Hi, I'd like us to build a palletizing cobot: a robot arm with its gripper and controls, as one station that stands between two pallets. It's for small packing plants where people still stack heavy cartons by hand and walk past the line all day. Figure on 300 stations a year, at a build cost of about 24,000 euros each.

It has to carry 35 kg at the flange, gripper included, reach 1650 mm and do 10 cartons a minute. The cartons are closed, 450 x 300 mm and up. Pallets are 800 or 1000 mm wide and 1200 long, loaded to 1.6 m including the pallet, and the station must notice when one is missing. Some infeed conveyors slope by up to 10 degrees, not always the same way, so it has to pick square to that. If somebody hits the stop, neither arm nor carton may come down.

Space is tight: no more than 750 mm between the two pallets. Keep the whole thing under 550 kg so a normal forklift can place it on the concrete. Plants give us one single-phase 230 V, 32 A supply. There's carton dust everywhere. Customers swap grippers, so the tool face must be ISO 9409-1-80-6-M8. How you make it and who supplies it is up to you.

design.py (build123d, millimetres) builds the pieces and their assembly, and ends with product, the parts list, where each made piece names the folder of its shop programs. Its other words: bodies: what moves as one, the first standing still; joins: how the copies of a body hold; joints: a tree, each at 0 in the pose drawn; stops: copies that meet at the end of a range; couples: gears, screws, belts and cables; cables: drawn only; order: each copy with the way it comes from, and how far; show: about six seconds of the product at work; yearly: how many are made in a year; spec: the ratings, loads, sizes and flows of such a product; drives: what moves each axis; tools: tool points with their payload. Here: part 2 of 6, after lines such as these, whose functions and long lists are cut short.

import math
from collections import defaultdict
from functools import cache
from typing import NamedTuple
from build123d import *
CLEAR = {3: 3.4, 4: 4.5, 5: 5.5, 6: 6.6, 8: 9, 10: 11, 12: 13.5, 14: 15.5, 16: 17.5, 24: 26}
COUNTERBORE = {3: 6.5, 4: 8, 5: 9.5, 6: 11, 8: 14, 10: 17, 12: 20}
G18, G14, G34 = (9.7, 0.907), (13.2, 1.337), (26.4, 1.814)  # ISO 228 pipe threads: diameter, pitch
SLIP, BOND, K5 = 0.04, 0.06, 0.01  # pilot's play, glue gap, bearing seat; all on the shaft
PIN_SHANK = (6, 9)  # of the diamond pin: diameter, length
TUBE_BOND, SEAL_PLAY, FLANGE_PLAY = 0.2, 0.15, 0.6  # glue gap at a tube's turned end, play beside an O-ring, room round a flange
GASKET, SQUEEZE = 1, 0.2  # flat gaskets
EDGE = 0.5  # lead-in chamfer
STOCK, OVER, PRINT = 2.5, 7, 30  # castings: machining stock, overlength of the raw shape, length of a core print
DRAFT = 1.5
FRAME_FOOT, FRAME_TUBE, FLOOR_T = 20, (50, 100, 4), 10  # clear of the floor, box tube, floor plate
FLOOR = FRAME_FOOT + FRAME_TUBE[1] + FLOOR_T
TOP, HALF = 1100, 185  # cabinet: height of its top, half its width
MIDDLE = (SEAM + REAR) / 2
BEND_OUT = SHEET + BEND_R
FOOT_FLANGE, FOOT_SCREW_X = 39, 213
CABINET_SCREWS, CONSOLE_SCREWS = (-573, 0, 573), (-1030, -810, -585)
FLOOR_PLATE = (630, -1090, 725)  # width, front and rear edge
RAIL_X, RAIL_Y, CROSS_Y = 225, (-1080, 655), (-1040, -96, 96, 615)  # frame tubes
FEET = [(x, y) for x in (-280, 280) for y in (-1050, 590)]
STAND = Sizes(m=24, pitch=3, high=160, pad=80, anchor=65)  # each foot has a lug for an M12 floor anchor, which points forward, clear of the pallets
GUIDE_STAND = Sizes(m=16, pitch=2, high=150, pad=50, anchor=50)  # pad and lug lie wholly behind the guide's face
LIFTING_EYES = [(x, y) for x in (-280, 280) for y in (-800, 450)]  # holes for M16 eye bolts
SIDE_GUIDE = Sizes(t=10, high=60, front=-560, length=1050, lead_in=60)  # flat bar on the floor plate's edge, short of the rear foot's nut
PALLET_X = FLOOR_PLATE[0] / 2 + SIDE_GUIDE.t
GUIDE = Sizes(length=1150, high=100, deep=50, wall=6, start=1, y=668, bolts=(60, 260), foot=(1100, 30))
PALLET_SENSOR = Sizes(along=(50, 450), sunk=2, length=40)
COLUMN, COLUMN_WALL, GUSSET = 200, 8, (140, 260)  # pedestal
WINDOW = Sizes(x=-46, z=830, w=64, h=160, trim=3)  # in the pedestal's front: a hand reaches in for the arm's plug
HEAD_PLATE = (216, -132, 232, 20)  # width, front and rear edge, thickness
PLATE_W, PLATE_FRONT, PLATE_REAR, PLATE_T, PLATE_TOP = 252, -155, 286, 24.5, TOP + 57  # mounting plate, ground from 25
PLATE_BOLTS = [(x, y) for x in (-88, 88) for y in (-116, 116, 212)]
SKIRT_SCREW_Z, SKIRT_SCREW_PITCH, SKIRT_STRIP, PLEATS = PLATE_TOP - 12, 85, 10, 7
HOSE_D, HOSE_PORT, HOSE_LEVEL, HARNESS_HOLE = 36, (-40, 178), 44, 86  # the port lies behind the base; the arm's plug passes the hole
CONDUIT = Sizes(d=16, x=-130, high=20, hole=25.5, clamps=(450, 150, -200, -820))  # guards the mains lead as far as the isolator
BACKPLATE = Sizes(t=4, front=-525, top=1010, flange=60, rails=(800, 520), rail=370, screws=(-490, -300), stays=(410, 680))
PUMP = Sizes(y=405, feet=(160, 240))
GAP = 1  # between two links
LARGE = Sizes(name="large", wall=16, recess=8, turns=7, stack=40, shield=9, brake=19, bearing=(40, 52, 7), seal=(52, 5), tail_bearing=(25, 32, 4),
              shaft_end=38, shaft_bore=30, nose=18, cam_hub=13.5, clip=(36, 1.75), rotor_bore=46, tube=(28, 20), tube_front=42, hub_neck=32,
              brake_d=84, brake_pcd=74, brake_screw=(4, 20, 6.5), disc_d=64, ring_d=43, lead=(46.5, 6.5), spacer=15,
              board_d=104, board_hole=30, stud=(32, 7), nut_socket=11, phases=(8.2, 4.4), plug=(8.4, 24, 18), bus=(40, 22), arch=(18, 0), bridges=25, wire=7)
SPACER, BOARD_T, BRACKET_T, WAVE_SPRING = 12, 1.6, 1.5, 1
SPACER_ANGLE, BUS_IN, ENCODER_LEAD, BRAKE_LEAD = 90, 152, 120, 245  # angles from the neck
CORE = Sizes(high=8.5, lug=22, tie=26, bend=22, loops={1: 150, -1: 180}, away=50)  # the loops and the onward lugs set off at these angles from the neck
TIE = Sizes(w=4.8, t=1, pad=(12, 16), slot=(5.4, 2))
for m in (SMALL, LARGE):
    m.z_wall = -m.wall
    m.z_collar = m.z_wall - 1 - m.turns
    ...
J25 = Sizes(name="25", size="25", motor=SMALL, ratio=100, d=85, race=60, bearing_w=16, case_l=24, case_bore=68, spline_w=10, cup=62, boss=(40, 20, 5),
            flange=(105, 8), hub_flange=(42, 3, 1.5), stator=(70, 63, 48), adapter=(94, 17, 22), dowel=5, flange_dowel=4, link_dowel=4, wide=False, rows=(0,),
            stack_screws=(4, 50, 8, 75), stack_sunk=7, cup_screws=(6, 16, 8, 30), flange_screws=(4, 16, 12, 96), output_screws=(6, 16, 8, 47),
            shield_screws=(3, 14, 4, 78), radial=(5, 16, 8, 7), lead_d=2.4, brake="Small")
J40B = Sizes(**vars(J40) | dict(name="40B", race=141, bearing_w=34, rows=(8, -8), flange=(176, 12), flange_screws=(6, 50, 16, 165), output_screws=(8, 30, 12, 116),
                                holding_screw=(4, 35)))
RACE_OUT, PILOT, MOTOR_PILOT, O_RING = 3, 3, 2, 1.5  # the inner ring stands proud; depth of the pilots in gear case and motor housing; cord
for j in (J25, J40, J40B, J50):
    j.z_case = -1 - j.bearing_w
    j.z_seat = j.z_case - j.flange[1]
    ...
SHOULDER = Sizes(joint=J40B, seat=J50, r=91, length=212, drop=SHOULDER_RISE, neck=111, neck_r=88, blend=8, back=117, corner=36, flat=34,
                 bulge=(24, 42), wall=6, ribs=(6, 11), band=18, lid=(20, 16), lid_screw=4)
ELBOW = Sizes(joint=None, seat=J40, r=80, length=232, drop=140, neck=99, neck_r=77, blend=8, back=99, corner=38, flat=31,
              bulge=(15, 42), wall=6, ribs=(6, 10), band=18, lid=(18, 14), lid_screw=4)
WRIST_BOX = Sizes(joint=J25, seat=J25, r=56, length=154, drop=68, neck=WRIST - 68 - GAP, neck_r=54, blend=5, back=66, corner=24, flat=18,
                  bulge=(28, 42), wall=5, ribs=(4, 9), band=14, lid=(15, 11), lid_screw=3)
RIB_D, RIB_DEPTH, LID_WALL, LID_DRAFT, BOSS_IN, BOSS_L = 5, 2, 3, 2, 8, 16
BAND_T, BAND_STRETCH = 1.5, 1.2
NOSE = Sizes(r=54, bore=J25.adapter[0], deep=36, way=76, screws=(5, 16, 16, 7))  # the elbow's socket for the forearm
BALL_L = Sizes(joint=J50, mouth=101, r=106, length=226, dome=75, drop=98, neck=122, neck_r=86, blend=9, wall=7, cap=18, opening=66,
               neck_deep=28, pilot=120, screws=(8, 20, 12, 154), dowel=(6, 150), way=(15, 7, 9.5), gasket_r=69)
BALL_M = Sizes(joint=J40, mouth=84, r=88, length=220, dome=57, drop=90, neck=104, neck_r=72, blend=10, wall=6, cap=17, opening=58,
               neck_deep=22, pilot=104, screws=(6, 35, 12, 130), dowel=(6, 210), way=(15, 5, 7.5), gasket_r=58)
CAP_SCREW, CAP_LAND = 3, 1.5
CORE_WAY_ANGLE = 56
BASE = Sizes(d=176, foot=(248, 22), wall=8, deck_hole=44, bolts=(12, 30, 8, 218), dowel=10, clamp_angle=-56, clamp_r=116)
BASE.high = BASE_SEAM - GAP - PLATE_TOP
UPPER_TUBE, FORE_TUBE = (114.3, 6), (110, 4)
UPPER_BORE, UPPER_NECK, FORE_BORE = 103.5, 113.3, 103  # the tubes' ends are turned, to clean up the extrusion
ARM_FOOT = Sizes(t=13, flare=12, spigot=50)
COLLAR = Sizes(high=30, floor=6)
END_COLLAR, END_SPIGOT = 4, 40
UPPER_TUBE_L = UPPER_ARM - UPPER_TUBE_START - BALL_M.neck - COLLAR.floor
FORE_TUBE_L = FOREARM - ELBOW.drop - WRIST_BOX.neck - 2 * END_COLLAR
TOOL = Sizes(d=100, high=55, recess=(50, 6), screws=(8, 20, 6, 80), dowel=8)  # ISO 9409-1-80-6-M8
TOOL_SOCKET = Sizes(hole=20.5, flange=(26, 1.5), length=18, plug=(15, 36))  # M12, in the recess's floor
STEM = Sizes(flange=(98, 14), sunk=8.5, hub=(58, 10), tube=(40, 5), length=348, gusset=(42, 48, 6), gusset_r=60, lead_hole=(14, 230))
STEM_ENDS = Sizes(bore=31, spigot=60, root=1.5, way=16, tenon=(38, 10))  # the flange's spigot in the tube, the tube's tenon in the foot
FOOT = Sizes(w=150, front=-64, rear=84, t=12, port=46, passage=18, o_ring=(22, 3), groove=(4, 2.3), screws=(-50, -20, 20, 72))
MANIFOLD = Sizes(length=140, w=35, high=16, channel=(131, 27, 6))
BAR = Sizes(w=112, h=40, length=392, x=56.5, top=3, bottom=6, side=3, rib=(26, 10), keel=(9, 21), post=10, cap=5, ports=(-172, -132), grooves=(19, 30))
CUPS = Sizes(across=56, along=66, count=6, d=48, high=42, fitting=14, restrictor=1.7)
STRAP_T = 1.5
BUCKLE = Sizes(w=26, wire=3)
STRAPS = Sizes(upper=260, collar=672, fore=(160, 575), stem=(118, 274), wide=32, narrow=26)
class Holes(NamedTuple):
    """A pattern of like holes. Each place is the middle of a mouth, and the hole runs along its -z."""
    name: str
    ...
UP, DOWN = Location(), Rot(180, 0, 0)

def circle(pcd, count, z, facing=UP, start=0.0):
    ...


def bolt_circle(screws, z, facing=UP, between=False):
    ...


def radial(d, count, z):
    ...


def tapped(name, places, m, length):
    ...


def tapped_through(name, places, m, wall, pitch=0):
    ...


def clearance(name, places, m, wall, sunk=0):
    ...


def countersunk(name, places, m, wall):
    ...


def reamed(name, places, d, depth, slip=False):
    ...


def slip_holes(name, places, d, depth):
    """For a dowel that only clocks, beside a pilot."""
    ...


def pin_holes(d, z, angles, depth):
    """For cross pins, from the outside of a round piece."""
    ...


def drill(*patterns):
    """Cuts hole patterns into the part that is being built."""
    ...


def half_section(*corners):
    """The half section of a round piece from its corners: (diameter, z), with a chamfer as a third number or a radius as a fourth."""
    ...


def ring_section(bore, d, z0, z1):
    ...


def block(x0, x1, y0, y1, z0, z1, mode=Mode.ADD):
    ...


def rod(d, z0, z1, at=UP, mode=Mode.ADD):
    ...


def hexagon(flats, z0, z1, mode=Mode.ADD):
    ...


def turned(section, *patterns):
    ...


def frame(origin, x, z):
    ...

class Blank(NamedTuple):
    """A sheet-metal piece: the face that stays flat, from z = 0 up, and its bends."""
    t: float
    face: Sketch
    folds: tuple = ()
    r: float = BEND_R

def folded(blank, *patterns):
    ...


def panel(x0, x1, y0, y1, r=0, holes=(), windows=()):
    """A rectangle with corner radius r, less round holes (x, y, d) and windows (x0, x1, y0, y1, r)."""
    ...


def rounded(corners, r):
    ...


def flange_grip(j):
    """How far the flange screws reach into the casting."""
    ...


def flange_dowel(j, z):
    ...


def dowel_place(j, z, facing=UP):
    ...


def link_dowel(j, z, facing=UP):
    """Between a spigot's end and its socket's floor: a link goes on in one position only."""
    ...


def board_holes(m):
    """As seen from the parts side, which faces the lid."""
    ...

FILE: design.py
def heading(angle):
    return Vector(1, 0).rotate(Axis.Z, angle)


def stud_point(core):
    return Vector(LARGE.stud[0], core * LARGE.stud[1])


def core_loop(core):
    """In axes 1 and 2 the plus (1) or minus (-1) core leaves the hollow shaft away from its stud, and comes round to it in a loop over the board.
    Returns its place in the shaft, the loop's centre, and the angle from the neck at which it runs to the stud."""
    start, leaves = Vector(-LARGE.wire / 3, core * (LARGE.wire / 2 + 0.05)), CORE.loops[core]
    centre = start + (heading(leaves) + heading(leaves - 90 * core)) * CORE.bend
    to_stud = stud_point(core) - centre
    return start, centre, math.degrees(math.atan2(to_stud.Y, to_stud.X) - core * math.asin(CORE.bend / to_stud.length))


def lug_ways(onward):
    """For each core that a joint twists, its stud and the angle at which its lug points."""
    return [(stud_point(core), core * CORE.away if onward else round(core_loop(core)[2]) + 180) for core in (1, -1)]


def tie_places(onward):
    """On the bracket, as seen from the lid; x runs along the core."""
    return [Pos(stud.X, -stud.Y) * Rot(0, 0, -angle) * Pos(CORE.tie, 0) for stud, angle in lug_ways(onward)]


def cable_bracket_blank(m, tie_pads=False):
    """A bow over the power leads, with slots for cable ties, and a window through which a socket reaches the supply studs' nuts.
    In axes 1 and 2 it has a pad over each twisted core, just behind the lug."""
    r, window = m.brake_pcd / 2, 2 * m.stud[1] + m.nut_socket
    with BuildSketch() as bow:
        with BuildLine() as spine:
            CenterArc((0, 0), r, -SPACER_ANGLE, 240)
        SlotArc(spine.wire(), 10)
        with Locations((m.stud[0], 0)):
            SlotOverall(window + 7, m.nut_socket + 7, 90)
        if tie_pads:
            pads = tie_places(False) + tie_places(True)
            with Locations(*pads):
                add(panel(-CORE.tie, TIE.pad[0] / 2, -TIE.pad[1] / 2, TIE.pad[1] / 2, 2))
            with Locations(*[at * Pos(0, side * (m.wire + TIE.slot[1]) / 2) for at in pads for side in (-1, 1)]):
                Rectangle(*TIE.slot, mode=Mode.SUBTRACT)
        else:
            with PolarLocations(r, 2, -55, 240):
                SlotOverall(7, 3, 90, mode=Mode.SUBTRACT)
        with Locations((m.stud[0], 0)):
            SlotOverall(window, m.nut_socket, 90, mode=Mode.SUBTRACT)
        with Locations(*board_holes(m)):
            Circle(CLEAR[3] / 2, mode=Mode.SUBTRACT)
    return Blank(BRACKET_T, bow.sketch)


@cache
def make_cable_bracket(m):
    return folded(cable_bracket_blank(m))


@cache
def make_tie_bracket():
    return folded(cable_bracket_blank(LARGE, tie_pads=True))


@cache
def make_cable_tie():
    """Round a core along x, and over the bracket, whose underside is z = 0."""
    r = LARGE.wire / 2
    with BuildPart() as tie:
        with BuildSketch(Plane.YZ):
            for grow, mode in ((TIE.t, Mode.ADD), (0, Mode.SUBTRACT)):
                with BuildLine():
                    Polyline((-r - grow, -r), (-r - grow, BRACKET_T + grow), (r + grow, BRACKET_T + grow), (r + grow, -r))
                    ThreePointArc((r + grow, -r), (0, -2 * r - grow), (-r - grow, -r))
                make_face(mode=mode)
        extrude(amount=TIE.w / 2, both=True)
        block(-3.5, 3.5, -3, 3, BRACKET_T + TIE.t, BRACKET_T + 5)  # its head
    return tie.part


# ================================================================ cast housings
def neck_frame(h):
    """z = 0 on the neck's end face, +z out of it."""
    return frame((h.neck, 0, -h.drop), (0, 0, 1), (1, 0, 0))


def pear(h, less=0.0):
    """Outline of a ribbed housing: the barrel, drawn out to a back that falls away from its middle by the draft."""
    r, corner = h.r - less, h.corner - less
    centre = Vector(h.corner - h.back, h.flat)
    side = math.degrees(math.atan2(centre.Y, centre.X) - math.acos((r - corner) / centre.length))
    way = lambda angle: Vector(1, 0).rotate(Axis.Z, angle)
    leaves, meets, ends = way(side) * r, centre + way(side) * corner, centre + way(180 - DRAFT) * corner
    with BuildSketch() as outline:
        with BuildLine():
            ThreePointArc((leaves.X, -leaves.Y), (r, 0), leaves)
            flank = [Line(leaves, meets), RadiusArc(meets, ends, -corner), Line(ends, (ends.X - ends.Y * math.tan(math.radians(DRAFT)), 0))]
            mirror(flank, Plane.XZ)
        make_face()
    return outline.sketch


def lid_screw_points(h):
    rear = Vector(h.corner - h.back, h.flat) + Vector(h.corner - BOSS_IN, 0).rotate(Axis.Z, 150)
    front = Vector(h.r - BOSS_IN, 0).rotate(Axis.Z, 45)
    return [(round(p.X, 1), side * round(p.Y, 1)) for p in (rear, front) for side in (1, -1)]


def rib_grooves(h):
    """(x, y) of each groove's axis."""
    count, pitch = h.ribs
    across = [(k - (count - 1) / 2) * pitch for k in range(count)]
    return [(round(-h.back - (h.flat - abs(y)) * math.tan(math.radians(DRAFT)) - RIB_D / 2 + RIB_DEPTH, 1), y) for y in across]


def bulge_section(h, less=0.0):
    """What the bulge is cut from: a cone that rises out of the barrel's front end."""
    start, end = h.bulge
    front, far = (h.r if h.joint else NOSE.r) - less, h.back + 20
    return half_section((0, OVER + PRINT), (2 * front, OVER + PRINT), (2 * front, -start - less), (2 * far, -end - less), (2 * far, -400), (0, -400))


def blend_neck(piece, h):
    on_neck = lambda p: abs(math.hypot(p.Y, p.Z + h.drop) - h.neck_r) < 0.01 and p.X < h.neck
    fillet([e for e in piece.edges() if e.geom_type not in (GeomType.LINE, GeomType.CIRCLE) and all(on_neck(e @ t) for t in (0, 0.3, 0.7, 1))], h.blend)


def ledge_end(j):
    return j.z_seat - flange_grip(j) - 8


def front_room(j, r):
    """Corners of the cored room round the joint's flange and its ledge, from the core print in."""
    mouth, ledge = j.flange[0] - 2 * STOCK, j.d - 2 * STOCK
    return [(0, PRINT), (mouth, PRINT), (mouth, j.z_seat + STOCK), (ledge, j.z_seat + STOCK), (ledge, ledge_end(j)), (2 * r, ledge_end(j) - (r - ledge / 2) / 2)]


def joint_seat_corners(j):
    """The recess for the gear case's flange, and the bore for its O-ring with a lead-in."""
    mouth, bore = j.flange[0], j.d + SEAL_PLAY
    return [(mouth + 1.6, 0), (mouth, -0.8), (mouth, j.z_seat), (bore + 1.2, j.z_seat), (bore, j.z_seat - 1.5), (bore, ledge_end(j) - 2)]


def joint_seat(j):
    corners = joint_seat_corners(j)
    revolve(half_section((0, OVER), (corners[0][0], OVER), *corners, (0, corners[-1][1])), Axis.Z, mode=Mode.SUBTRACT)


def joint_seat_holes(j):
    return tapped("flange screws", bolt_circle(j.flange_screws, j.z_seat, between=True), j.flange_screws[0], flange_grip(j))


def joint_seat_dowels(j):
    return [reamed("dowel", flange_dowel(j, j.z_seat), j.flange_dowel, j.flange_dowel + 1)] if j else [socket_dowel(UP, J25, NOSE.deep)]


def socket_dowel(at, j, deep):
    return slip_holes("link dowel", [at * p for p in link_dowel(j, -deep)], j.link_dowel, j.link_dowel + 2)


def socket(at, d, deep, r, band):
    """The bore for an adapter's spigot and the rebate for the cover band, below the face at 'at'."""
    axis = Axis.Z.located(at)
    revolve(at * half_section((0, OVER), (d + 1.6, OVER), (d + 1.6, 0), (d, -0.8), (d, -deep), (0, -deep)), axis, mode=Mode.SUBTRACT)
    revolve(at * ring_section(2 * (r - BAND_T), 2 * r + 40, -band, OVER), axis, mode=Mode.SUBTRACT)


def socket_holes(at, d, r, screws):
    return countersunk("radial screws", [at * p for p in radial(2 * (r - BAND_T), screws[2], -screws[3])], screws[0], r - BAND_T - d / 2)


@cache
def ribbed_outer(h):
    with BuildPart() as outer:
        extrude(Pos(0, 0, OVER) * pear(h), h.length + 2 * OVER, dir=(0, 0, -1))
        revolve(bulge_section(h), Axis.Z, mode=Mode.INTERSECT)
        if not h.joint:
            fillet([e for e in outer.edges() if all(-h.bulge[1] < (e @ t).Z < -h.bulge[0] - 1 for t in (0, 0.5, 1))], 16)
        rod(2 * h.neck_r, -h.neck, OVER, neck_frame(h))
        blend_neck(outer, h)
    return outer.part


@cache
def ribbed_room(h):
    """The core, with its prints."""
    inside, (spigot, deep, _) = h.r - h.wall, h.seat.adapter
    with BuildPart() as room:
        extrude(pear(h, h.wall), h.length + PRINT, dir=(0, 0, -1))
        if h.joint:
            front = front_room(h.joint, inside)
            far = [(2 * h.back + 40, front[-1][1] - (h.bulge[1] - h.bulge[0])), (2 * h.back + 40, -400), (0, -400)]
        else:
            mouth = NOSE.bore - 2 * STOCK
            front = [(0, PRINT), (mouth, PRINT), (mouth, STOCK - NOSE.deep), (NOSE.way, STOCK - NOSE.deep), (NOSE.way, -NOSE.deep - 6)]
            far = [(2 * NOSE.r + 2, -NOSE.deep - 6, 0, 3), (2 * NOSE.r + 2, -h.bulge[0] - 9, 0, 3), (2 * h.back + 40, -h.bulge[1] - 8), (2 * h.back + 40, -400), (0, -400)]
        revolve(half_section(*front, *far), Axis.Z, mode=Mode.INTERSECT)
        revolve(half_section(*front[:4], (0, front[3][1])), Axis.Z)
        with BuildPart():  # the way through the neck, behind the ledge
            rod(spigot - 16, -h.neck, 0, neck_frame(h))
            block(0, h.neck, -h.r, h.r, front[-1][1] - 1, OVER, Mode.SUBTRACT)
        rod(spigot - 2 * STOCK, STOCK - deep, PRINT, neck_frame(h))
        for x, y in lid_screw_points(h):
            boss = Pos(x, y, -h.length) * half_section((0, -STOCK), (3.6 * h.lid_screw, -STOCK), (3.6 * h.lid_screw, BOSS_L, 0, 1.5 * h.lid_screw), (0, BOSS_L))
            revolve(boss, Axis((x, y, 0), (0, 0, 1)), mode=Mode.SUBTRACT)
    return room.part


def ribbed_holes(h):
    front = joint_seat_holes(h.joint) if h.joint else socket_holes(UP, NOSE.bore, NOSE.r, NOSE.screws)
    return [front, socket_holes(neck_frame(h), h.seat.adapter[0], h.neck_r, h.seat.radial),
            tapped("lid screws", [Pos(x, y, -h.length) * DOWN for x, y in lid_screw_points(h)], h.lid_screw, 10 - LID_WALL), *joint_seat_dowels(h.joint),
            socket_dowel(neck_frame(h), h.seat, h.seat.adapter[1])]


def ribbed_housing(h):
    with BuildPart() as housing:
        add(ribbed_outer(h))
        add(ribbed_room(h), mode=Mode.SUBTRACT)
        block(-200, h.neck, -200, 200, -h.length, 0, Mode.INTERSECT)  # the three machined faces
        if h.joint:
            joint_seat(h.joint)
        else:
            socket(UP, NOSE.bore, NOSE.deep, NOSE.r, WRIST_BOX.band)
        socket(neck_frame(h), h.seat.adapter[0], h.seat.adapter[1], h.neck_r, h.band)
        for x, y in rib_grooves(h):  # cooling ribs
            rod(RIB_D, -h.length, 0, Pos(x, y), Mode.SUBTRACT)
        drill(*ribbed_holes(h))
    return housing.part


@cache
def make_shoulder_housing():
    return ribbed_housing(SHOULDER)


@cache
def make_elbow_housing():
    return ribbed_housing(ELBOW)


@cache
def make_wrist_housing():
    return ribbed_housing(WRIST_BOX)


def dome_radius(b, z, less=0.0):
    """The radius of a round-ended housing at z."""
    return b.r - b.dome + math.sqrt((b.dome - less) ** 2 - (z + b.length - b.dome) ** 2)


def cap_seat(b):
    return b.cap - b.length


@cache
def ball_outer(b):
    with BuildPart() as outer:
        with BuildSketch(Plane.XZ.rotated((0, 0, 180))):
            with BuildLine():
                Polyline((b.r - b.dome, -b.length), (0, -b.length), (0, OVER), (b.mouth, OVER))
                TangentArc((b.r, -b.drop / 2), (b.mouth, OVER), tangent=(0, 1))
                Line((b.r, -b.drop / 2), (b.r, b.dome - b.length))
                RadiusArc((b.r, b.dome - b.length), (b.r - b.dome, -b.length), b.dome)
            make_face()
        revolve(axis=Axis.Z)
        rod(2 * b.neck_r, -b.neck, OVER, neck_frame(b))
        blend_neck(outer, b)
    return outer.part


@cache
def ball_room(b):
    """The core, with its prints."""
    inside, ledge = b.r - b.wall, cap_seat(b) + 12
    front = [(d / 2, z) for d, z in front_room(b.joint, inside)]
    with BuildPart() as room:
        with BuildSketch(Plane.XZ):
            with BuildLine():
                Polyline(*front, (inside, b.dome - b.length))
                RadiusArc((inside, b.dome - b.length), (dome_radius(b, ledge, b.wall), ledge), b.dome - b.wall)
                Polyline((dome_radius(b, ledge, b.wall), ledge), (b.opening, ledge), (b.opening, cap_seat(b) - PRINT), (0, cap_seat(b) - PRINT), front[0])
            make_face()
        revolve(axis=Axis.Z)
        mouth, floor, deep = 2 * (b.opening + b.way[0]), 2 * (b.opening + b.way[1]), ledge - b.way[2]
        end = [(floor, cap_seat(b) - OVER), (b.opening, cap_seat(b) - OVER)] if b is BALL_L else [(b.opening, deep)]
        way = half_section((b.opening, ledge + 1), (mouth, ledge + 1), (mouth, ledge), (floor, deep), *end)
        revolve(Rot(0, 0, -CORE_WAY_ANGLE / 2) * way, Axis.Z, CORE_WAY_ANGLE)
        with BuildPart():  # the way through the neck, behind the ledge
            rod(b.pilot - 12, -b.neck, 0, neck_frame(b))
            rod(2 * (b.neck_r - b.wall - 2), -b.neck, -b.neck_deep, neck_frame(b))
            block(0, b.neck, -b.r, b.r, front[-1][1] - 1, OVER, Mode.SUBTRACT)
        rod(b.pilot - 12, -8, PRINT, neck_frame(b))
    return room.part


def cap_screw_places(b, z):
    return circle(2 * b.opening + 13, 4, z, DOWN, 45)


def tube_screw_sunk(b):
    return 8.5 if b is BALL_L else 6.5


def tube_dowel(b, z):
    """It keeps axes 2 and 3 parallel."""
    return circle(b.screws[3], 1, z, start=b.dowel[1])


def ball_holes(b):
    m, length = b.screws[:2]
    flange = ARM_FOOT.t if b is BALL_L else COLLAR.high
    return [joint_seat_holes(b.joint),
            tapped("tube screws", [neck_frame(b) * p for p in bolt_circle(b.screws, 0, between=True)], m, length - flange + tube_screw_sunk(b)),
            tapped("cap screws", cap_screw_places(b, cap_seat(b)), CAP_SCREW, 8 - 2), *joint_seat_dowels(b.joint),
            reamed("tube dowel", [neck_frame(b) * p for p in tube_dowel(b, 0)], b.dowel[0], b.dowel[0] + 1)]


def ball_housing(b):
    with BuildPart() as housing:
        add(ball_outer(b))
        add(ball_room(b), mode=Mode.SUBTRACT)
        block(-200, b.neck, -200, 200, cap_seat(b), 0, Mode.INTERSECT)  # the three machined faces
        joint_seat(b.joint)
        revolve(neck_frame(b) * half_section((0, 0), (b.pilot + 1.6, 0), (b.pilot, -0.8), (b.pilot, -4), (0, -4)), Axis.Z.located(neck_frame(b)), mode=Mode.SUBTRACT)
        drill(*ball_holes(b))
    return housing.part


@cache
def make_arm_root_housing():
    return ball_housing(BALL_L)


@cache
def make_arm_head_housing():
    return ball_housing(BALL_M)


def base_section():
    """Its deck is bolted from below to the inner ring of axis 1"""
    (foot, t), inside, pilot, top = BASE.foot, BASE.d - 2 * BASE.wall, J40B.race + SLIP, BASE.high
    ring, deck = top + GAP - RACE_OUT, top + GAP - J40B.z_face
    return half_section((inside, 0, 1), (foot, 0, 1), (foot, t, 2), (BASE.d, t, 0, 5), (BASE.d, top, EDGE), (pilot, top, 0.3), (pilot, ring),
                        (BASE.deck_hole, ring, 1), (BASE.deck_hole, deck), (inside, deck, 0, 8))


def base_dowels(z):
    return circle(BASE.bolts[3], 2, z)


def base_holes():
    t, j, deck = BASE.foot[1], J40B, J40B.z_face - RACE_OUT
    on_deck = lambda spots: [frame((0, 0, BASE.high + GAP), (-1, 0, 0), (0, 0, -1)) * p for p in spots]
    return [clearance("foot bolts", bolt_circle(BASE.bolts, t, between=True), BASE.bolts[0], t, 12.5), reamed("dowels", base_dowels(t), BASE.dowel, t + 1, slip=True),
            tapped("hose clamp", circle(2 * BASE.clamp_r, 1, t, start=BASE.clamp_angle), 6, 10),
            clearance("bearing screws", on_deck(bolt_circle(j.output_screws, RACE_OUT, DOWN)), j.output_screws[0], deck),
            reamed("bearing dowel", on_deck(dowel_place(j, RACE_OUT, DOWN)), j.dowel, deck + 1, slip=True)]


@cache
def make_base():
    return turned(base_section(), *base_holes())


# ================================================================ covers: z = 0 on the housing, +z away from it
def pear_body(h, less, top, edge):
    with BuildPart() as body:
        extrude(pear(h, less), top, dir=(0, 0, 1), taper=LID_DRAFT)
        fillet(body.edges().group_by(Axis.Z)[-1], edge)
    return body.part


def screw_wells(points, m, floor, high, grow=0.0):
    """Drafted counterbores; with grow, the bosses round them."""
    d = COUNTERBORE[m] + 2 * grow
    draft = 2 * high * math.tan(math.radians(1))
    section = half_section((0, 0), (d, 0), (d + draft, high), (0, high)) if grow else \
        half_section((0, 0), (CLEAR[m], 0), (CLEAR[m], floor), (d, floor), (d + draft, high), (0, high))
    return [Pos(x, y) * turned(section) for x, y in points]


def ease_bosses(room):
    """Rounds the corners in which the screw bosses meet a cover's wall."""
    def sharp(edge):
        normals = [face.normal_at(edge @ 0.5) for face in room.faces() if edge in face.edges()]
        return normals[0].get_angle(normals[-1]) > 20
    fillet([edge for edge in room.edges() if (edge @ 0.5).Z > 0.01 and sharp(edge)], 0.8)


@cache
def lid_outer(h):
    high, edge = h.lid
    with BuildPart() as outer:
        add(pear_body(h, 0, high, edge))
        for x, y in rib_grooves(h):  # the ribs run on over the lid's edge
            rod(RIB_D, -5, high + 5, Pos(x, y) * Rot(0, LID_DRAFT, 0), Mode.SUBTRACT)
        add(screw_wells(lid_screw_points(h), h.lid_screw, LID_WALL, high + 1), mode=Mode.SUBTRACT)
    return outer.part


@cache
def lid_room(h):
    high, edge = h.lid
    with BuildPart() as room:
        add(pear_body(h, LID_WALL + 0.5, high - LID_WALL, edge - LID_WALL))
        add(screw_wells(lid_screw_points(h), h.lid_screw, LID_WALL, high, 1.8), mode=Mode.SUBTRACT)
        ease_bosses(room)
    return room.part


def cover(outer, room):
    with BuildPart() as piece:
        add(outer)
        add(room, mode=Mode.SUBTRACT)
    return piece.part


@cache
def make_shoulder_lid():
    return cover(lid_outer(SHOULDER), lid_room(SHOULDER))


@cache
def make_elbow_lid():
    return cover(lid_outer(ELBOW), lid_room(ELBOW))


@cache
def make_wrist_lid():
    return cover(lid_outer(WRIST_BOX), lid_room(WRIST_BOX))


def cap_points(b):
    return [(p.position.X, p.position.Y) for p in cap_screw_places(b, 0)]


def cap_body(b, less):
    """The tip of the housing's dome"""
    flat, top = b.r - b.dome, b.cap - less
    rim = dome_radius(b, cap_seat(b) - CAP_LAND, less)
    with BuildPart() as body:
        with BuildSketch(Plane.XZ):
            with BuildLine():
                Polyline((flat, top), (0, top), (0, 0), (rim + 0.1, 0), (rim, CAP_LAND))
                RadiusArc((flat, top), (rim, CAP_LAND), b.dome - less)
            make_face()
        revolve(axis=Axis.Z)
    return body.part


@cache
def cap_outer(b):
    with BuildPart() as outer:
        add(cap_body(b, 0))
        add(screw_wells(cap_points(b), CAP_SCREW, 2, b.cap), mode=Mode.SUBTRACT)
    return outer.part


@cache
def cap_room(b):
    with BuildPart() as room:
        add(cap_body(b, 2.5))
        add(screw_wells(cap_points(b), CAP_SCREW, 2, b.cap, 2), mode=Mode.SUBTRACT)
        ease_bosses(room)
    return room.part


@cache
def make_arm_root_cap():
    return cover(cap_outer(BALL_L), cap_room(BALL_L))


@cache
def make_arm_head_cap():
    return cover(cap_outer(BALL_M), cap_room(BALL_M))


def cover_gasket_blank(h):
    """It keeps carton dust from board, encoder and brake"""
    if h in (BALL_L, BALL_M):
        with BuildSketch() as gasket:
            Circle(dome_radius(h, cap_seat(h) - CAP_LAND))
            Circle(h.gasket_r, mode=Mode.SUBTRACT)
            with Locations(*cap_points(h)):
                Circle(CLEAR[CAP_SCREW] / 2, mode=Mode.SUBTRACT)
    else:
        with BuildSketch() as gasket:
            add(pear(h))
            add(pear(h, h.wall), mode=Mode.SUBTRACT)
            with Locations(*rib_grooves(h)):
                Circle(RIB_D / 2, mode=Mode.SUBTRACT)
            with Locations(*lid_screw_points(h)):
                Circle(1.8 * h.lid_screw)
                Circle(CLEAR[h.lid_screw] / 2, mode=Mode.SUBTRACT)
    return Blank(GASKET, gasket.sketch)


@cache
def make_cover_gasket(h):
    return folded(cover_gasket_blank(h))


# Cover bands over the radial screws: (outside diameter of the neck, width, outside diameter at the seam).
BANDS = {"Shoulder band": (2 * SHOULDER.neck_r, SHOULDER.band, 2 * BALL_L.mouth - 2),
         "Elbow band": (2 * ELBOW.neck_r, ELBOW.band, 2 * BALL_M.mouth - 1), "Wrist band": (2 * WRIST_BOX.neck_r, WRIST_BOX.band, 2 * WRIST_BOX.neck_r)}


def band_section(name):
    d, wide, lip = BANDS[name]
    bore = d - 2 * BAND_T - BAND_STRETCH
    return half_section((bore, 0), (lip, 0), (d, -wide), (bore, -wide))


@cache
def make_band(name):
    return turned(band_section(name))


# ================================================================ tubes and their bonded ends
FOOT_PINS, HEAD_PINS = (90, 180), (180, 270)  # angles of the cross pins, in the frame of the piece at each end of the upper arm
ROOT_PINS, TIP_PINS = (0, 90), (0, 270)  # and of the forearm
COLLAR_SOCKET = COLLAR.high - COLLAR.floor


def mirrored(angles):
    """The angles of a tube's far end, whose piece faces the other way."""
    return [-angle for angle in angles]


def upper_arm_tube_section():
    (d, wall), long, bored = UPPER_TUBE, UPPER_TUBE_L, ARM_FOOT.spigot + 2
    return half_section((UPPER_BORE, 0, EDGE), (d, 0), (d, long - COLLAR_SOCKET - 1), (UPPER_NECK, long - COLLAR_SOCKET), (UPPER_NECK, long, EDGE),
                        (d - 2 * wall, long), (d - 2 * wall, bored + 2), (UPPER_BORE, bored))


def upper_arm_tube_holes():
    d, wall = UPPER_TUBE
    return [pin_holes(d, ARM_FOOT.spigot / 2, FOOT_PINS, wall + 1), pin_holes(UPPER_NECK, UPPER_TUBE_L - COLLAR_SOCKET / 2, mirrored(HEAD_PINS), wall + 1)]


@cache
def make_upper_arm_tube():
    return turned(upper_arm_tube_section(), *upper_arm_tube_holes())


def forearm_tube_section():
    (d, wall), long, bored = FORE_TUBE, FORE_TUBE_L, END_SPIGOT + 2
    return half_section((FORE_BORE, 0, EDGE), (d, 0), (d, long), (FORE_BORE, long, EDGE), (FORE_BORE, long - bored), (d - 2 * wall, long - bored - 2),
                        (d - 2 * wall, bored + 2), (FORE_BORE, bored))


def forearm_tube_holes():
    d, wall = FORE_TUBE
    return [pin_holes(d, END_SPIGOT / 2, ROOT_PINS, wall + 1), pin_holes(d, FORE_TUBE_L - END_SPIGOT / 2, mirrored(TIP_PINS), wall + 1)]


@cache
def make_forearm_tube():
    return turned(forearm_tube_section(), *forearm_tube_holes())


def arm_foot_section():
    d = UPPER_TUBE[0]
    spigot, pilot, shoulder = UPPER_BORE - TUBE_BOND, BALL_L.pilot - SLIP, ARM_FOOT.t + ARM_FOOT.flare
    return half_section((spigot - 12, -3, 1), (pilot, -3, EDGE), (pilot, 0), (2 * BALL_L.neck_r, 0, EDGE), (2 * BALL_L.neck_r, ARM_FOOT.t, 1),
                        (d, ARM_FOOT.t, 0, ARM_FOOT.flare - 1), (d, shoulder), (spigot, shoulder), (spigot, shoulder + ARM_FOOT.spigot, 1), (spigot - 12, shoulder + ARM_FOOT.spigot, 1))


def arm_foot_holes():
    return [clearance("tube screws", bolt_circle(BALL_L.screws, ARM_FOOT.t, between=True), BALL_L.screws[0], ARM_FOOT.t, tube_screw_sunk(BALL_L)),
            reamed("dowel", tube_dowel(BALL_L, ARM_FOOT.t), BALL_L.dowel[0], ARM_FOOT.t + 1, slip=True),
            pin_holes(UPPER_BORE - TUBE_BOND, ARM_FOOT.t + ARM_FOOT.flare + ARM_FOOT.spigot / 2, FOOT_PINS, 7)]


@cache
def make_arm_foot():
    return turned(arm_foot_section(), *arm_foot_holes())


def arm_collar_section():
    bore, pilot, d = UPPER_NECK + TUBE_BOND, BALL_M.pilot - SLIP, 2 * BALL_M.neck_r
    return half_section((pilot - 12, -3, 1), (pilot, -3, EDGE), (pilot, 0), (d, 0, EDGE), (d, COLLAR.high, 0.8), (bore, COLLAR.high, EDGE), (bore, COLLAR.floor), (pilot - 12, COLLAR.floor))

def arm_collar_holes():
    return [clearance("tube screws", bolt_circle(BALL_M.screws, COLLAR.high, between=True), BALL_M.screws[0], COLLAR.high, tube_screw_sunk(BALL_M)),
            reamed("dowel", tube_dowel(BALL_M, COLLAR.high), BALL_M.dowel[0], COLLAR.high + 1, slip=True),
            pin_holes(2 * BALL_M.neck_r, COLLAR.floor + COLLAR_SOCKET / 2, HEAD_PINS, BALL_M.neck_r - UPPER_NECK / 2 + 1)]


@cache
def make_arm_collar():
    return turned(arm_collar_section(), *arm_collar_holes())


def tube_end_section(deep):
    """Bonded into the forearm; its spigot is that of a wrist adapter"""
    d = FORE_TUBE[0]
    spigot, glued, far = J25.adapter[0] - SLIP, FORE_BORE - TUBE_BOND, END_COLLAR + END_SPIGOT
    return half_section((58, -deep, 2), (spigot, -deep, 1), (spigot, 0), (d, 0, EDGE), (d, END_COLLAR), (glued, END_COLLAR), (glued, far, 1),
                        (glued - 8, far), (glued - 8, END_COLLAR + 12), (58, 0))


def tube_end_holes(deep, screws, pins):
    return [tapped("radial screws", radial(J25.adapter[0] - SLIP, screws[2], -screws[3]), screws[0], 11),
            reamed("link dowel", link_dowel(J25, -deep, DOWN), J25.link_dowel, J25.link_dowel + 1), pin_holes(FORE_BORE - TUBE_BOND, END_COLLAR + END_SPIGOT / 2, pins, 5)]


def forearm_root_holes():
    return tube_end_holes(NOSE.deep, NOSE.screws, ROOT_PINS)


def forearm_tip_holes():
    return tube_end_holes(J25.adapter[1], J25.radial, TIP_PINS)


@cache
def make_forearm_root():
    return turned(tube_end_section(NOSE.deep), *forearm_root_holes())


@cache
def make_forearm_tip():
    return turned(tube_end_section(J25.adapter[1]), *forearm_tip_holes())


def tool_flange_section():
    """z = 0 at the wrist; the tool face, at the far end, is ISO 9409-1-80-6-M8."""
    bore, deep, _ = J25.adapter
    neck, face, band = 2 * WRIST_BOX.neck_r, -TOOL.high, WRIST_BOX.band
    floor, sink, seat = face + TOOL.recess[1], TOOL_SOCKET.flange[0] + FLANGE_PLAY, face + TOOL.recess[1] + TOOL_SOCKET.flange[1]  # the socket's flange lies flush
    return half_section((bore, 0, 0.8), (neck - 2 * BAND_T, 0), (neck - 2 * BAND_T, -band), (neck, -band), (neck, -30, 1), (TOOL.d, -32), (TOOL.d, face, 1),
                        (TOOL.recess[0], face, EDGE), (TOOL.recess[0], floor), (sink, floor), (sink, seat), (TOOL_SOCKET.hole, seat), (TOOL_SOCKET.hole, face + 12),
                        (64, face + 12), (64, face + 22), (bore - 18, face + 25), (bore - 18, -deep), (bore, -deep))


def tool_dowel(z, facing):
    return circle(TOOL.screws[3], 1, z, facing, 90)


def tool_flange_holes():
    return [tapped("tool screws", bolt_circle(TOOL.screws, -TOOL.high, DOWN), TOOL.screws[0], TOOL.screws[1] - STEM.flange[1] + STEM.sunk),
            reamed("dowel", tool_dowel(-TOOL.high, DOWN), TOOL.dowel, TOOL.dowel + 1), socket_holes(UP, J25.adapter[0], WRIST_BOX.neck_r, J25.radial),
            socket_dowel(UP, J25, J25.adapter[1])]


@cache
def make_tool_flange():
    return turned(tool_flange_section(), *tool_flange_holes())


@cache
def make_tool_socket():
    """z = 0 on its seat, which is sunk into the recess's floor; +z toward the tool"""
    (d, t), body, cavity = TOOL_SOCKET.flange, TOOL_SOCKET.hole - 0.5, TOOL_SOCKET.plug[0] - 3
    return turned(half_section((0, -TOOL_SOCKET.length), (body, -TOOL_SOCKET.length, EDGE), (body, 0), (d, 0), (d, t), (cavity, t), (cavity, -8), (0, -8)))


@cache
def make_tool_socket_nut():
    return socket_nut(TOOL_SOCKET.hole)


@cache
def make_tool_plug():
    (d, long), t = TOOL_SOCKET.plug, TOOL_SOCKET.flange[1]
    return turned(half_section((0, -7), (d - 3, -7, EDGE), (d - 3, t), (d, t), (d, long - 12), (8, long), (0, long)))


# ================================================================ gripper: z up
STEM_PINS = (90, 180)  # behind the hose


def stem_flange_section():
    """Its spigot is bonded and pinned in the tube, so that no weld lies where the stem bends most"""
    (d, t), (hub, long), pilot, ends = STEM.flange, STEM.hub, TOOL.recess[0] - SLIP, STEM_ENDS
    spigot, root = ends.bore - TUBE_BOND, -t - long
    return half_section((ends.way, 4, EDGE), (pilot, 4, EDGE), (pilot, 0), (d, 0, EDGE), (d, -t, 1), (hub, -t), (hub, root, 2), (spigot, root, 0, ends.root),
                        (spigot, root - ends.spigot, 1), (ends.way, root - ends.spigot, EDGE))


def stem_flange_holes():
    t, spigot = STEM.flange[1], STEM_ENDS.bore - TUBE_BOND
    return [clearance("tool screws", bolt_circle(TOOL.screws, -t, DOWN), TOOL.screws[0], t, STEM.sunk), reamed("dowel", tool_dowel(-t, DOWN), TOOL.dowel, t + 1, slip=True),
            pin_holes(spigot, -t - STEM.hub[1] - 0.75 * STEM_ENDS.spigot, STEM_PINS, (spigot - STEM_ENDS.way) / 2 + 1)]


@cache
def make_stem_flange():
    return turned(stem_flange_section(), *stem_flange_holes())


def stem_tube_section():
    (d, wall), ends, (tenon, deep), top = STEM.tube, STEM_ENDS, STEM_ENDS.tenon, STEM.length
    return half_section((d - 2 * wall, -deep), (tenon, -deep, EDGE), (tenon, 0), (d, 0), (d, top), (ends.bore, top, ends.root), (ends.bore, top - ends.spigot - 2),
                        (d - 2 * wall, top - ends.spigot - 4))


def stem_tube_holes():
    d, wall = STEM.tube
    return [Holes("sensor lead", [Rot(0, 0, STEM.lead_hole[1]) * Pos(d / 2, 0, STEM.lead_hole[0]) * Rot(0, 90, 0)], 10, wall + 2),
            pin_holes(d, STEM.length - 0.75 * STEM_ENDS.spigot, STEM_PINS, wall + 1)]


@cache
def make_stem_tube():
    return turned(stem_tube_section(), *stem_tube_holes())


def grommet(hole, bore, long):
    return turned(half_section((bore, -long), (hole + 0.4, -long, 0.5), (hole + 0.4, 0), (hole + 4, 0), (hole + 4, 2, 1), (bore, 2)))


@cache
def make_stem_grommet():
    return grommet(10, 6, STEM.tube[1] + 1)


def stem_gusset_blank():
    wide, high, t = STEM.gusset
    with BuildSketch() as outline:
        with BuildLine():
            Polyline((5, high), (0, high), (0, 5), (5, 0), (wide, 0), (wide, 5))
            RadiusArc((wide, 5), (5, high), STEM.gusset_r)
        make_face()
    return Blank(t, outline.sketch)


@cache
def make_stem_gusset():
    return folded(stem_gusset_blank())


def foot_screw_points():
    return [(x, y) for x in (-BAR.x, BAR.x) for y in FOOT.screws]


def foot_passages():
    return [(x, FOOT.port) for x in (-BAR.x, BAR.x)]


def stem_foot_holes():
    return [clearance("bar screws", [Pos(x, y) * DOWN for x, y in foot_screw_points()], 6, FOOT.t),
            Holes("air passages", [Pos(x, y) * DOWN for x, y in foot_passages()], FOOT.passage, FOOT.t + 0.5)]


def stem_foot_blank():
    return Blank(FOOT.t, panel(-FOOT.w / 2, FOOT.w / 2, FOOT.front, FOOT.rear, 10, [(0, 0, STEM_ENDS.tenon[0] + 0.3)]))


@cache
def make_stem_foot():
    with BuildPart() as foot:
        extrude(stem_foot_blank().face, FOOT.t)
        with BuildSketch():  # an O-ring's groove round each passage
            with Locations(*foot_passages()):
                Circle(FOOT.o_ring[0] / 2 + FOOT.groove[0])
                Circle(FOOT.o_ring[0] / 2, mode=Mode.SUBTRACT)
        extrude(amount=FOOT.groove[1], mode=Mode.SUBTRACT)
        drill(*stem_foot_holes())
    return foot.part


@cache
def make_foot_o_ring():
    with BuildPart() as ring:
        Torus(sum(FOOT.o_ring) / 2, FOOT.o_ring[1] / 2)
    return ring.part


def manifold_holes():
    return [tapped_through("hose tail, G3/4", [Pos(0, 0, -MANIFOLD.high / 2) * DOWN], G34[0], MANIFOLD.high, G34[1])]


@cache
def make_manifold():
    """Welded air-tight on the foot, it leads the air from both bars to the hose"""
    with BuildPart() as manifold:
        Box(MANIFOLD.length, MANIFOLD.w, MANIFOLD.high)
        with BuildSketch(Plane.XY.offset(-MANIFOLD.high / 2)):
            SlotOverall(*MANIFOLD.channel[:2])
        extrude(amount=MANIFOLD.channel[2], mode=Mode.SUBTRACT)
        drill(*manifold_holes())
    return manifold.part


def bar_outline():
    """The extrusion's section, (x, z) from the middle of its top: two grooves run along each flank."""
    w, h = BAR.w / 2, BAR.h
    half = [(w, 0), *(corner for z in BAR.grooves for corner in ((w, 2 - z), (w - 1, 1 - z), (w - 1, -1 - z), (w, -2 - z))), (w, -h)]
    return half + [(-x, z) for x, z in reversed(half)]


def bar_room():
    """Its chamber, with a rib deep enough to keep the screws out of it, and a post in each corner"""
    w, h, p, side = BAR.w / 2, BAR.h, BAR.post, BAR.side + 0.5
    half = [(BAR.keel[0] / 2, -BAR.keel[1]), (BAR.keel[0] / 2, -BAR.rib[1]), (BAR.rib[0] / 2, -BAR.rib[1]), (BAR.rib[0] / 2 + 5, -BAR.top),
            (w - p - 3, -BAR.top), (w - p, -p), (w - side, -p - 2), (w - side, p + 2 - h),
            (w - p, p - h), (w - p - 2, BAR.bottom - h)]
    return half + [(-x, z) for x, z in reversed(half)]


def bar_posts():
    return [(x * (BAR.w - BAR.post) / 2, z) for x in (-1, 1) for z in (-BAR.post / 2, BAR.post / 2 - BAR.h)]


def cup_places():
    return [Pos(x * CUPS.across / 2, (k - (CUPS.count - 1) / 2) * CUPS.along, -BAR.h) * DOWN for x in (-1, 1) for k in range(CUPS.count)]


def vacuum_bar_holes():
    rib, through = BAR.rib[1], BAR.keel[1] + 1
    ends = [Pos(x, end * BAR.length / 2, z) * Rot(-90 * end, 0, 0) for end in (-1, 1) for x, z in bar_posts()]
    return [tapped_through("cups, G1/4", cup_places(), G14[0], BAR.bottom, G14[1]),
            tapped("foot screws", [Pos(0, y, 0) for y in FOOT.screws], 6, 25 - FOOT.t),
            tapped_through("ports, G1/4", [Pos(0, y, 0) for y in BAR.ports], G14[0], rib, G14[1])._replace(depth=through),
            Holes("air passage", [Pos(0, FOOT.port, 0)], FOOT.passage, through), tapped("cap screws", ends, 4, 14 - BAR.cap - GASKET)]


@cache
def make_vacuum_bar():
    with BuildPart() as bar:
        with BuildSketch(Plane.XZ):
            Polygon(*reversed(bar_outline()), align=None)
            Polygon(*reversed(bar_room()), align=None, mode=Mode.SUBTRACT)
        extrude(amount=BAR.length / 2, both=True)
        drill(*vacuum_bar_holes())
    return bar.part


def bar_end_blank(t):
    return Blank(t, panel(-BAR.w / 2, BAR.w / 2, -BAR.h, 0, 1, [(x, z, CLEAR[4]) for x, z in bar_posts()] if t == GASKET else ()))


def bar_cap_holes():
    return [clearance("cap screws", [Pos(x, z, BAR.cap) for x, z in bar_posts()], 4, BAR.cap)]


@cache
def make_bar_cap():
    return folded(bar_end_blank(BAR.cap), *bar_cap_holes())


@cache
def make_bar_gasket():
    return folded(bar_end_blank(GASKET))


@cache
def make_cup_fitting():
    """With a restrictor in its mouth, so that the vacuum in the bar tells how many cups are sealed"""
    with BuildPart() as fitting:
        rod(G14[0], -BAR.bottom, 0)
        hexagon(17, 0, 8)
        rod(11, 8, CUPS.fitting + 8)
        rod(14, CUPS.fitting + 3, CUPS.fitting + 6)  # the bead that the cup is buttoned over
        rod(6, -BAR.bottom, CUPS.fitting + 6, mode=Mode.SUBTRACT)
        rod(CUPS.restrictor, 0, CUPS.fitting + 8, mode=Mode.SUBTRACT)
    return fitting.part


@cache
def make_suction_cup():
    """Bellows with two and a half folds."""
    d, neck, lip = CUPS.d, CUPS.fitting, CUPS.fitting + CUPS.high
    folds = [(22, neck + 6), (d - 4, neck + 12), (d - 4, neck + 15), (27, neck + 19), (d - 2, neck + 25), (d - 2, neck + 28), (28, neck + 33), (d, lip - 1)]
    inner = [(across - 5, z) for across, z in folds[1:-1]]
    return turned(half_section((11, 10), (22, 10), *folds, (d, lip), (d - 4, lip), *reversed(inner), (11, neck + 8),
                               (11, neck + 6), (14, neck + 6), (14, neck + 3), (11, neck + 3)))


@cache
def make_hose_tail():
    return turned(half_section((19, -10), (G34[0], -10), (G34[0], 0), (34, 0), (34, 8), (26, 8), (26, 30), (28, 30), (25, 40), (19, 40)))


@cache
def make_hose_elbow():
    """Its tail points along +x."""
    tail = Pos(0, 0, HOSE_LEVEL) * Rot(0, 90, 0)
    with BuildPart() as elbow:
        rod(G34[0], -10, 0)
        hexagon(36, 0, 10)
        rod(34, 10, HOSE_LEVEL + 17)
        rod(26, 0, 55, tail)
        rod(19, -10, HOSE_LEVEL + 11, mode=Mode.SUBTRACT)
        rod(19, 0, 55, tail, Mode.SUBTRACT)
    return elbow.part


@cache
def make_vacuum_relief_valve():
    with BuildPart() as valve:
        revolve(half_section((0, -9), (G14[0], -9), (G14[0], 0), (18, 0), (18, 12), (40, 12, 1), (40, 34, 2), (0, 34)), Axis.Z)
    return valve.part


@cache
def make_vacuum_switch():
    with BuildPart() as switch:
        rod(G14[0], -9, 0)
        hexagon(17, 0, 10)
        rod(15, 10, 32)
    return switch.part


@cache
def make_port_plug():
    with BuildPart() as plug:
        rod(G14[0], -9, 0)
        rod(17, 0, 3)
        hexagon(6, -3, 3, Mode.SUBTRACT)
    return plug.part


def strap(d, wide, under_hose=0):
    """Hook-and-loop strap with its buckle, round a tube along z and the hose on its +x side, which may lie on a larger radius beside it."""
    r, hose = d / 2, HOSE_D / 2
    centre = (under_hose or r) + hose + 1
    angle = math.acos((r - hose) / centre)
    with BuildPart() as piece:
        with BuildSketch():
            for grow, mode in ((STRAP_T, Mode.ADD), (0, Mode.SUBTRACT)):
                a, b = [(at + (radius + grow) * math.cos(angle), (radius + grow) * math.sin(angle)) for at, radius in ((0, r), (centre, hose + 0.5))]
                with BuildLine():
                    ThreePointArc(a, (-r - grow, 0), (a[0], -a[1]))
                    ThreePointArc(b, (centre + hose + 0.5 + grow, 0), (b[0], -b[1]))
                    Line(a, b)
                    Line((a[0], -a[1]), (b[0], -b[1]))
                make_face(mode=mode)
        extrude(amount=wide / 2, both=True)
        loop = panel(-BUCKLE.w / 2, BUCKLE.w / 2, -wide / 2 - BUCKLE.wire - 1, wide / 2 + BUCKLE.wire + 1, 2 * BUCKLE.wire,
                     windows=[(BUCKLE.wire - BUCKLE.w / 2, BUCKLE.w / 2 - BUCKLE.wire, -wide / 2 - 1, wide / 2 + 1, BUCKLE.wire)])
        extrude(Pos(centre) * Rot(0, 0, math.degrees(angle)) * Pos(hose + STRAP_T, BUCKLE.w / 2 - BUCKLE.wire) * (Plane.YZ * loop), BUCKLE.wire)
    return piece.part


@cache
def make_upper_arm_strap():
    return strap(UPPER_TUBE[0], STRAPS.wide)


@cache
def make_collar_strap():
    return strap(UPPER_TUBE[0], STRAPS.wide, BALL_M.neck_r)


@cache
def make_forearm_strap():
    return strap(FORE_TUBE[0], STRAPS.wide)


@cache
def make_stem_strap():
    return strap(STEM.tube[0], STRAPS.narrow)


CLAMP_Z, CLAMP_L, CLAMP_FLOOR = 34, 40, 6


def holder(d, axis_z, long, m):
    """A block round a hose or conduit that runs along y, with a screw under it."""
    high = axis_z + d / 2 + 8
    with BuildPart() as clamp:
        extrude(panel(-d / 2 - 4, d / 2 + 4, -long / 2, long / 2, 2), high)
        rod(d, -long, long, Pos(0, 0, axis_z) * Rot(90, 0, 0), Mode.SUBTRACT)
        drill(clearance("screw", [Pos(0, 0, high)], m, high, high - CLAMP_FLOOR))
    return clamp.part


@cache
def make_hose_clamp():
    return holder(HOSE_D + 1, CLAMP_Z, CLAMP_L, 6)


@cache
def make_conduit_clamp():
    return holder(CONDUIT.d, CONDUIT.high, 20, 5)


# ================================================================ base frame and pedestal
def box_tube(w, h, wall, length, *patterns):
    with BuildPart() as piece:
        with BuildSketch():
            RectangleRounded(w, h, 2 * wall)
            RectangleRounded(w - 2 * wall, h - 2 * wall, wall, mode=Mode.SUBTRACT)
        extrude(amount=length)
        drill(*patterns)
    return piece.part


RAIL_L, CROSS_L = RAIL_Y[1] - RAIL_Y[0], 2 * RAIL_X - FRAME_TUBE[0]
COLUMN_L = PLATE_TOP - PLATE_T - HEAD_PLATE[3] - FLOOR


@cache
def make_frame_rail():
    return box_tube(*FRAME_TUBE, RAIL_L)


@cache
def make_cross_member():
    return box_tube(*FRAME_TUBE, CROSS_L)


def pedestal_front(x, z):
    return Pos(x, -COLUMN / 2, z - FLOOR) * Rot(90, 0, 0)


def pedestal_holes():
    return [tapped_through("backplate", [pedestal_front(stay_x(), z) for z in BACKPLATE.stays], 8, COLUMN_WALL)]


def window_outline(grow=0.0):
    with BuildSketch() as outline:
        SlotOverall(WINDOW.h + 2 * grow, WINDOW.w + 2 * grow, 90)
    return outline.sketch


@cache
def make_pedestal():
    with BuildPart() as column:
        add(box_tube(COLUMN, COLUMN, COLUMN_WALL, COLUMN_L, *pedestal_holes()))
        extrude(pedestal_front(WINDOW.x, WINDOW.z) * window_outline(), -COLUMN_WALL, mode=Mode.SUBTRACT)
    return column.part


@cache
def make_window_trim():
    """Rubber edging that grips the window's rim; z = 0 on the pedestal's face."""
    with BuildPart() as trim:
        extrude(Pos(0, 0, 2) * window_outline(2), -COLUMN_WALL - 4)
        extrude(window_outline(3), -COLUMN_WALL, mode=Mode.SUBTRACT)
        extrude(window_outline(0.2), -COLUMN_WALL)
        extrude(Pos(0, 0, 2) * window_outline(-WINDOW.trim), -COLUMN_WALL - 4, mode=Mode.SUBTRACT)
    return trim.part


@cache
def make_harness_grommet():
    return grommet(25, 19, FLOOR_T + 1)


def pedestal_gusset_blank():
    wide, high = GUSSET
    return Blank(FLOOR_T, rounded([(12, 0), (wide, 0), (wide, 20), (20, high), (0, high), (0, 12)], 0))


@cache
def make_pedestal_gusset():
    return folded(pedestal_gusset_blank())


def stay_x():
    """The backplate's screws stand clear of its equipment, so that a driver reaches them."""
    return BEND_OUT + 50


def shell_screw_points():
    return [(x, y) for x in (-FOOT_SCREW_X, FOOT_SCREW_X) for y in (*CONSOLE_SCREWS, *(MIDDLE + s for s in CABINET_SCREWS))]


def pump_screw_points():
    return [(x * PUMP.feet[0] / 2, PUMP.y + y * PUMP.feet[1] / 2) for x in (-1, 1) for y in (-1, 1)]


def guide_bolt_points():
    return [(side * x, GUIDE.y + GUIDE.deep / 2 + 3) for side in (-1, 1) for x in GUIDE.bolts]


SENSOR_HOLE = (140, 570)


def floor_plate_blank():
    w, front, rear = FLOOR_PLATE
    holes = [(x, y, CLEAR[12]) for x, y in guide_bolt_points()] + [(x, y, CLEAR[STAND.m]) for x, y in FEET]
    holes += [(x, y, CLEAR[16]) for x, y in LIFTING_EYES] + [(*SENSOR_HOLE, 25), (0, 0, 40)]
    holes += [(x, y - STAND.anchor, 32) for x, y in FEET if y - STAND.anchor > front]  # drill and socket reach the rear anchors
    return Blank(FLOOR_T, panel(-w / 2, w / 2, front, rear, 15, holes))


def floor_plate_holes():
    small = shell_screw_points() + pump_screw_points() + [(stay_x(), y) for y in BACKPLATE.screws]
    return [tapped_through("cabinet, pump and backplate", [Pos(x, y, FLOOR_T) for x, y in small], 8, FLOOR_T),
            tapped_through("conduit clamps", [Pos(CONDUIT.x, y, FLOOR_T) for y in CONDUIT.clamps], 5, FLOOR_T)]


@cache
def make_floor_plate():
    return folded(floor_plate_blank(), *floor_plate_holes())


def head_plate_blank():
    w, front, rear, t = HEAD_PLATE
    return Blank(t, panel(-w / 2, w / 2, front, rear, 8, [(0, 0, HARNESS_HOLE), (*HOSE_PORT, HOSE_D + 10)]))


def head_plate_holes():
    return [tapped_through("mounting plate", [Pos(x, y, HEAD_PLATE[3]) for x, y in PLATE_BOLTS], 12, HEAD_PLATE[3])]


@cache
def make_head_plate():
    return folded(head_plate_blank(), *head_plate_holes())


def skirt_screw_places(out=0.0):
    """Round the mounting plate's edge; z = 0 is its underside."""
    z, middle = SKIRT_SCREW_Z - PLATE_TOP + PLATE_T, (PLATE_FRONT + PLATE_REAR) / 2
    ends = [Pos(k * SKIRT_SCREW_PITCH, y + side * out, z) * Rot(-90 * side, 0, 0) for side, y in ((-1, PLATE_FRONT), (1, PLATE_REAR)) for k in (-1, 0, 1)]
    return ends + [Pos(side * (PLATE_W / 2 + out), middle + k * SKIRT_SCREW_PITCH, z) * Rot(0, 90 * side, 0) for side in (-1, 1) for k in range(-2, 3)]


def mounting_plate_holes():
    return [countersunk("pedestal bolts", [Pos(x, y, PLATE_T) for x, y in PLATE_BOLTS], 12, PLATE_T),
            tapped_through("arm bolts", bolt_circle(BASE.bolts, PLATE_T, between=True), 12, PLATE_T),
            reamed("dowel", base_dowels(PLATE_T)[:1], BASE.dowel, BASE.dowel + 1), reamed("diamond pin", base_dowels(PLATE_T)[1:], PIN_SHANK[0], PIN_SHANK[1] + 2),
            tapped_through("hose port, G3/4", [Pos(*HOSE_PORT, PLATE_T)], G34[0], PLATE_T, G34[1]), tapped("skirt screws", skirt_screw_places(), 4, 6)]


def mounting_plate_outline():
    return panel(-PLATE_W / 2, PLATE_W / 2, PLATE_FRONT, PLATE_REAR, 4, [(0, 0, HARNESS_HOLE)])


@cache
def make_mounting_plate():
    with BuildPart() as plate:
        extrude(mounting_plate_outline(), PLATE_T)
        drill(*mounting_plate_holes())
    return plate.part


@cache
def make_pleated_skirt():
    """A short rectangular bellows with a collar.  z = 0 is the mounting plate's underside."""
    w, pitch, strip = PLATE_W / 2, (PLATE_TOP - PLATE_T - TOP) / PLEATS, SKIRT_SCREW_Z - PLATE_TOP + PLATE_T
    outline = lambda grow, r: panel(-w - grow, w + grow, PLATE_FRONT - grow, PLATE_REAR + grow, r)
    with BuildPart() as skirt:
        extrude(outline(1, 5), strip)
        extrude(Pos(0, 0, strip - SKIRT_STRIP / 2) * outline(2, 6), SKIRT_STRIP)  # the clamping strip; the plate's edge shows above it
        for k in range(PLEATS):
            extrude(Pos(0, 0, -k * pitch) * outline(-2, 2), pitch / 2, dir=(0, 0, -1)) if k else extrude(outline(2, 6), 1, dir=(0, 0, -1))
            extrude(Pos(0, 0, -(k + 0.5) * pitch) * outline(3, 6), pitch / 2, dir=(0, 0, -1))
        extrude(outline(-2, 2), pitch, dir=(0, 0, -1))
        extrude(outline(0, 4), PLATE_T, mode=Mode.SUBTRACT)
        extrude(outline(-5, 1), PLEATS * pitch, dir=(0, 0, -1), mode=Mode.SUBTRACT)
        drill(clearance("screws", skirt_screw_places(2), 4, 2))
    return skirt.part


def pallet_guide_holes():
    """z along the channel from the station's middle; its back is y = 0."""
    flange = lambda side, z, y=GUIDE.deep / 2 + 3: Pos(side * GUIDE.high / 2, y, z) * Rot(0, 90 * side, 0)
    return [clearance("bolts", [flange(s, x - GUIDE.start) for s in (-1, 1) for x in GUIDE.bolts], 12, GUIDE.wall),
            clearance("foot", [flange(s, *GUIDE.foot) for s in (-1, 1)], GUIDE_STAND.m, GUIDE.wall),
            tapped_through("sensors, M18 x 1", [Pos(0, 0, PALLET_X + x - GUIDE.start) * Rot(90, 0, 0) for x in PALLET_SENSOR.along], 18, GUIDE.wall, 1)]


@cache
def make_pallet_guide():
    with BuildPart() as guide:
        extrude(panel(-GUIDE.high / 2, GUIDE.high / 2, 0, GUIDE.deep, windows=[(GUIDE.wall - GUIDE.high / 2, GUIDE.high / 2 - GUIDE.wall, GUIDE.wall, GUIDE.deep + 1, 0)]), GUIDE.length)
        drill(*pallet_guide_holes())
    return guide.part


@cache
def make_side_guide():
    """z along it from its front end, which is mitred to lead the pallet in; the pallet slides on its +x side."""
    g = SIDE_GUIDE
    mitre = g.t / 2 * math.tan(math.radians(g.lead_in))
    with BuildPart() as guide:
        with BuildSketch(Plane.XZ):
            Polygon((-g.t / 2, -mitre), (g.t / 2, mitre), (g.t / 2, g.length), (-g.t / 2, g.length), align=None)
        extrude(amount=g.high / 2, both=True)
    return guide.part


def levelling_foot(f):
    """Stands on z = 0, its anchor lug along +x."""
    with BuildPart() as foot:
        revolve(half_section((0, 0), (f.pad, 0), (f.pad, 6), (f.m + 16, 12), (f.m, 12), (f.m, f.high, 1), (0, f.high)), Axis.Z)
        extrude(panel(0, f.anchor + 18, -20, 20, 15, [(f.anchor, 0, CLEAR[12])]), 6)
        hexagon(f.m + 6, 11, 18)
    return foot.part


@cache
def make_levelling_foot():
    return levelling_foot(STAND)
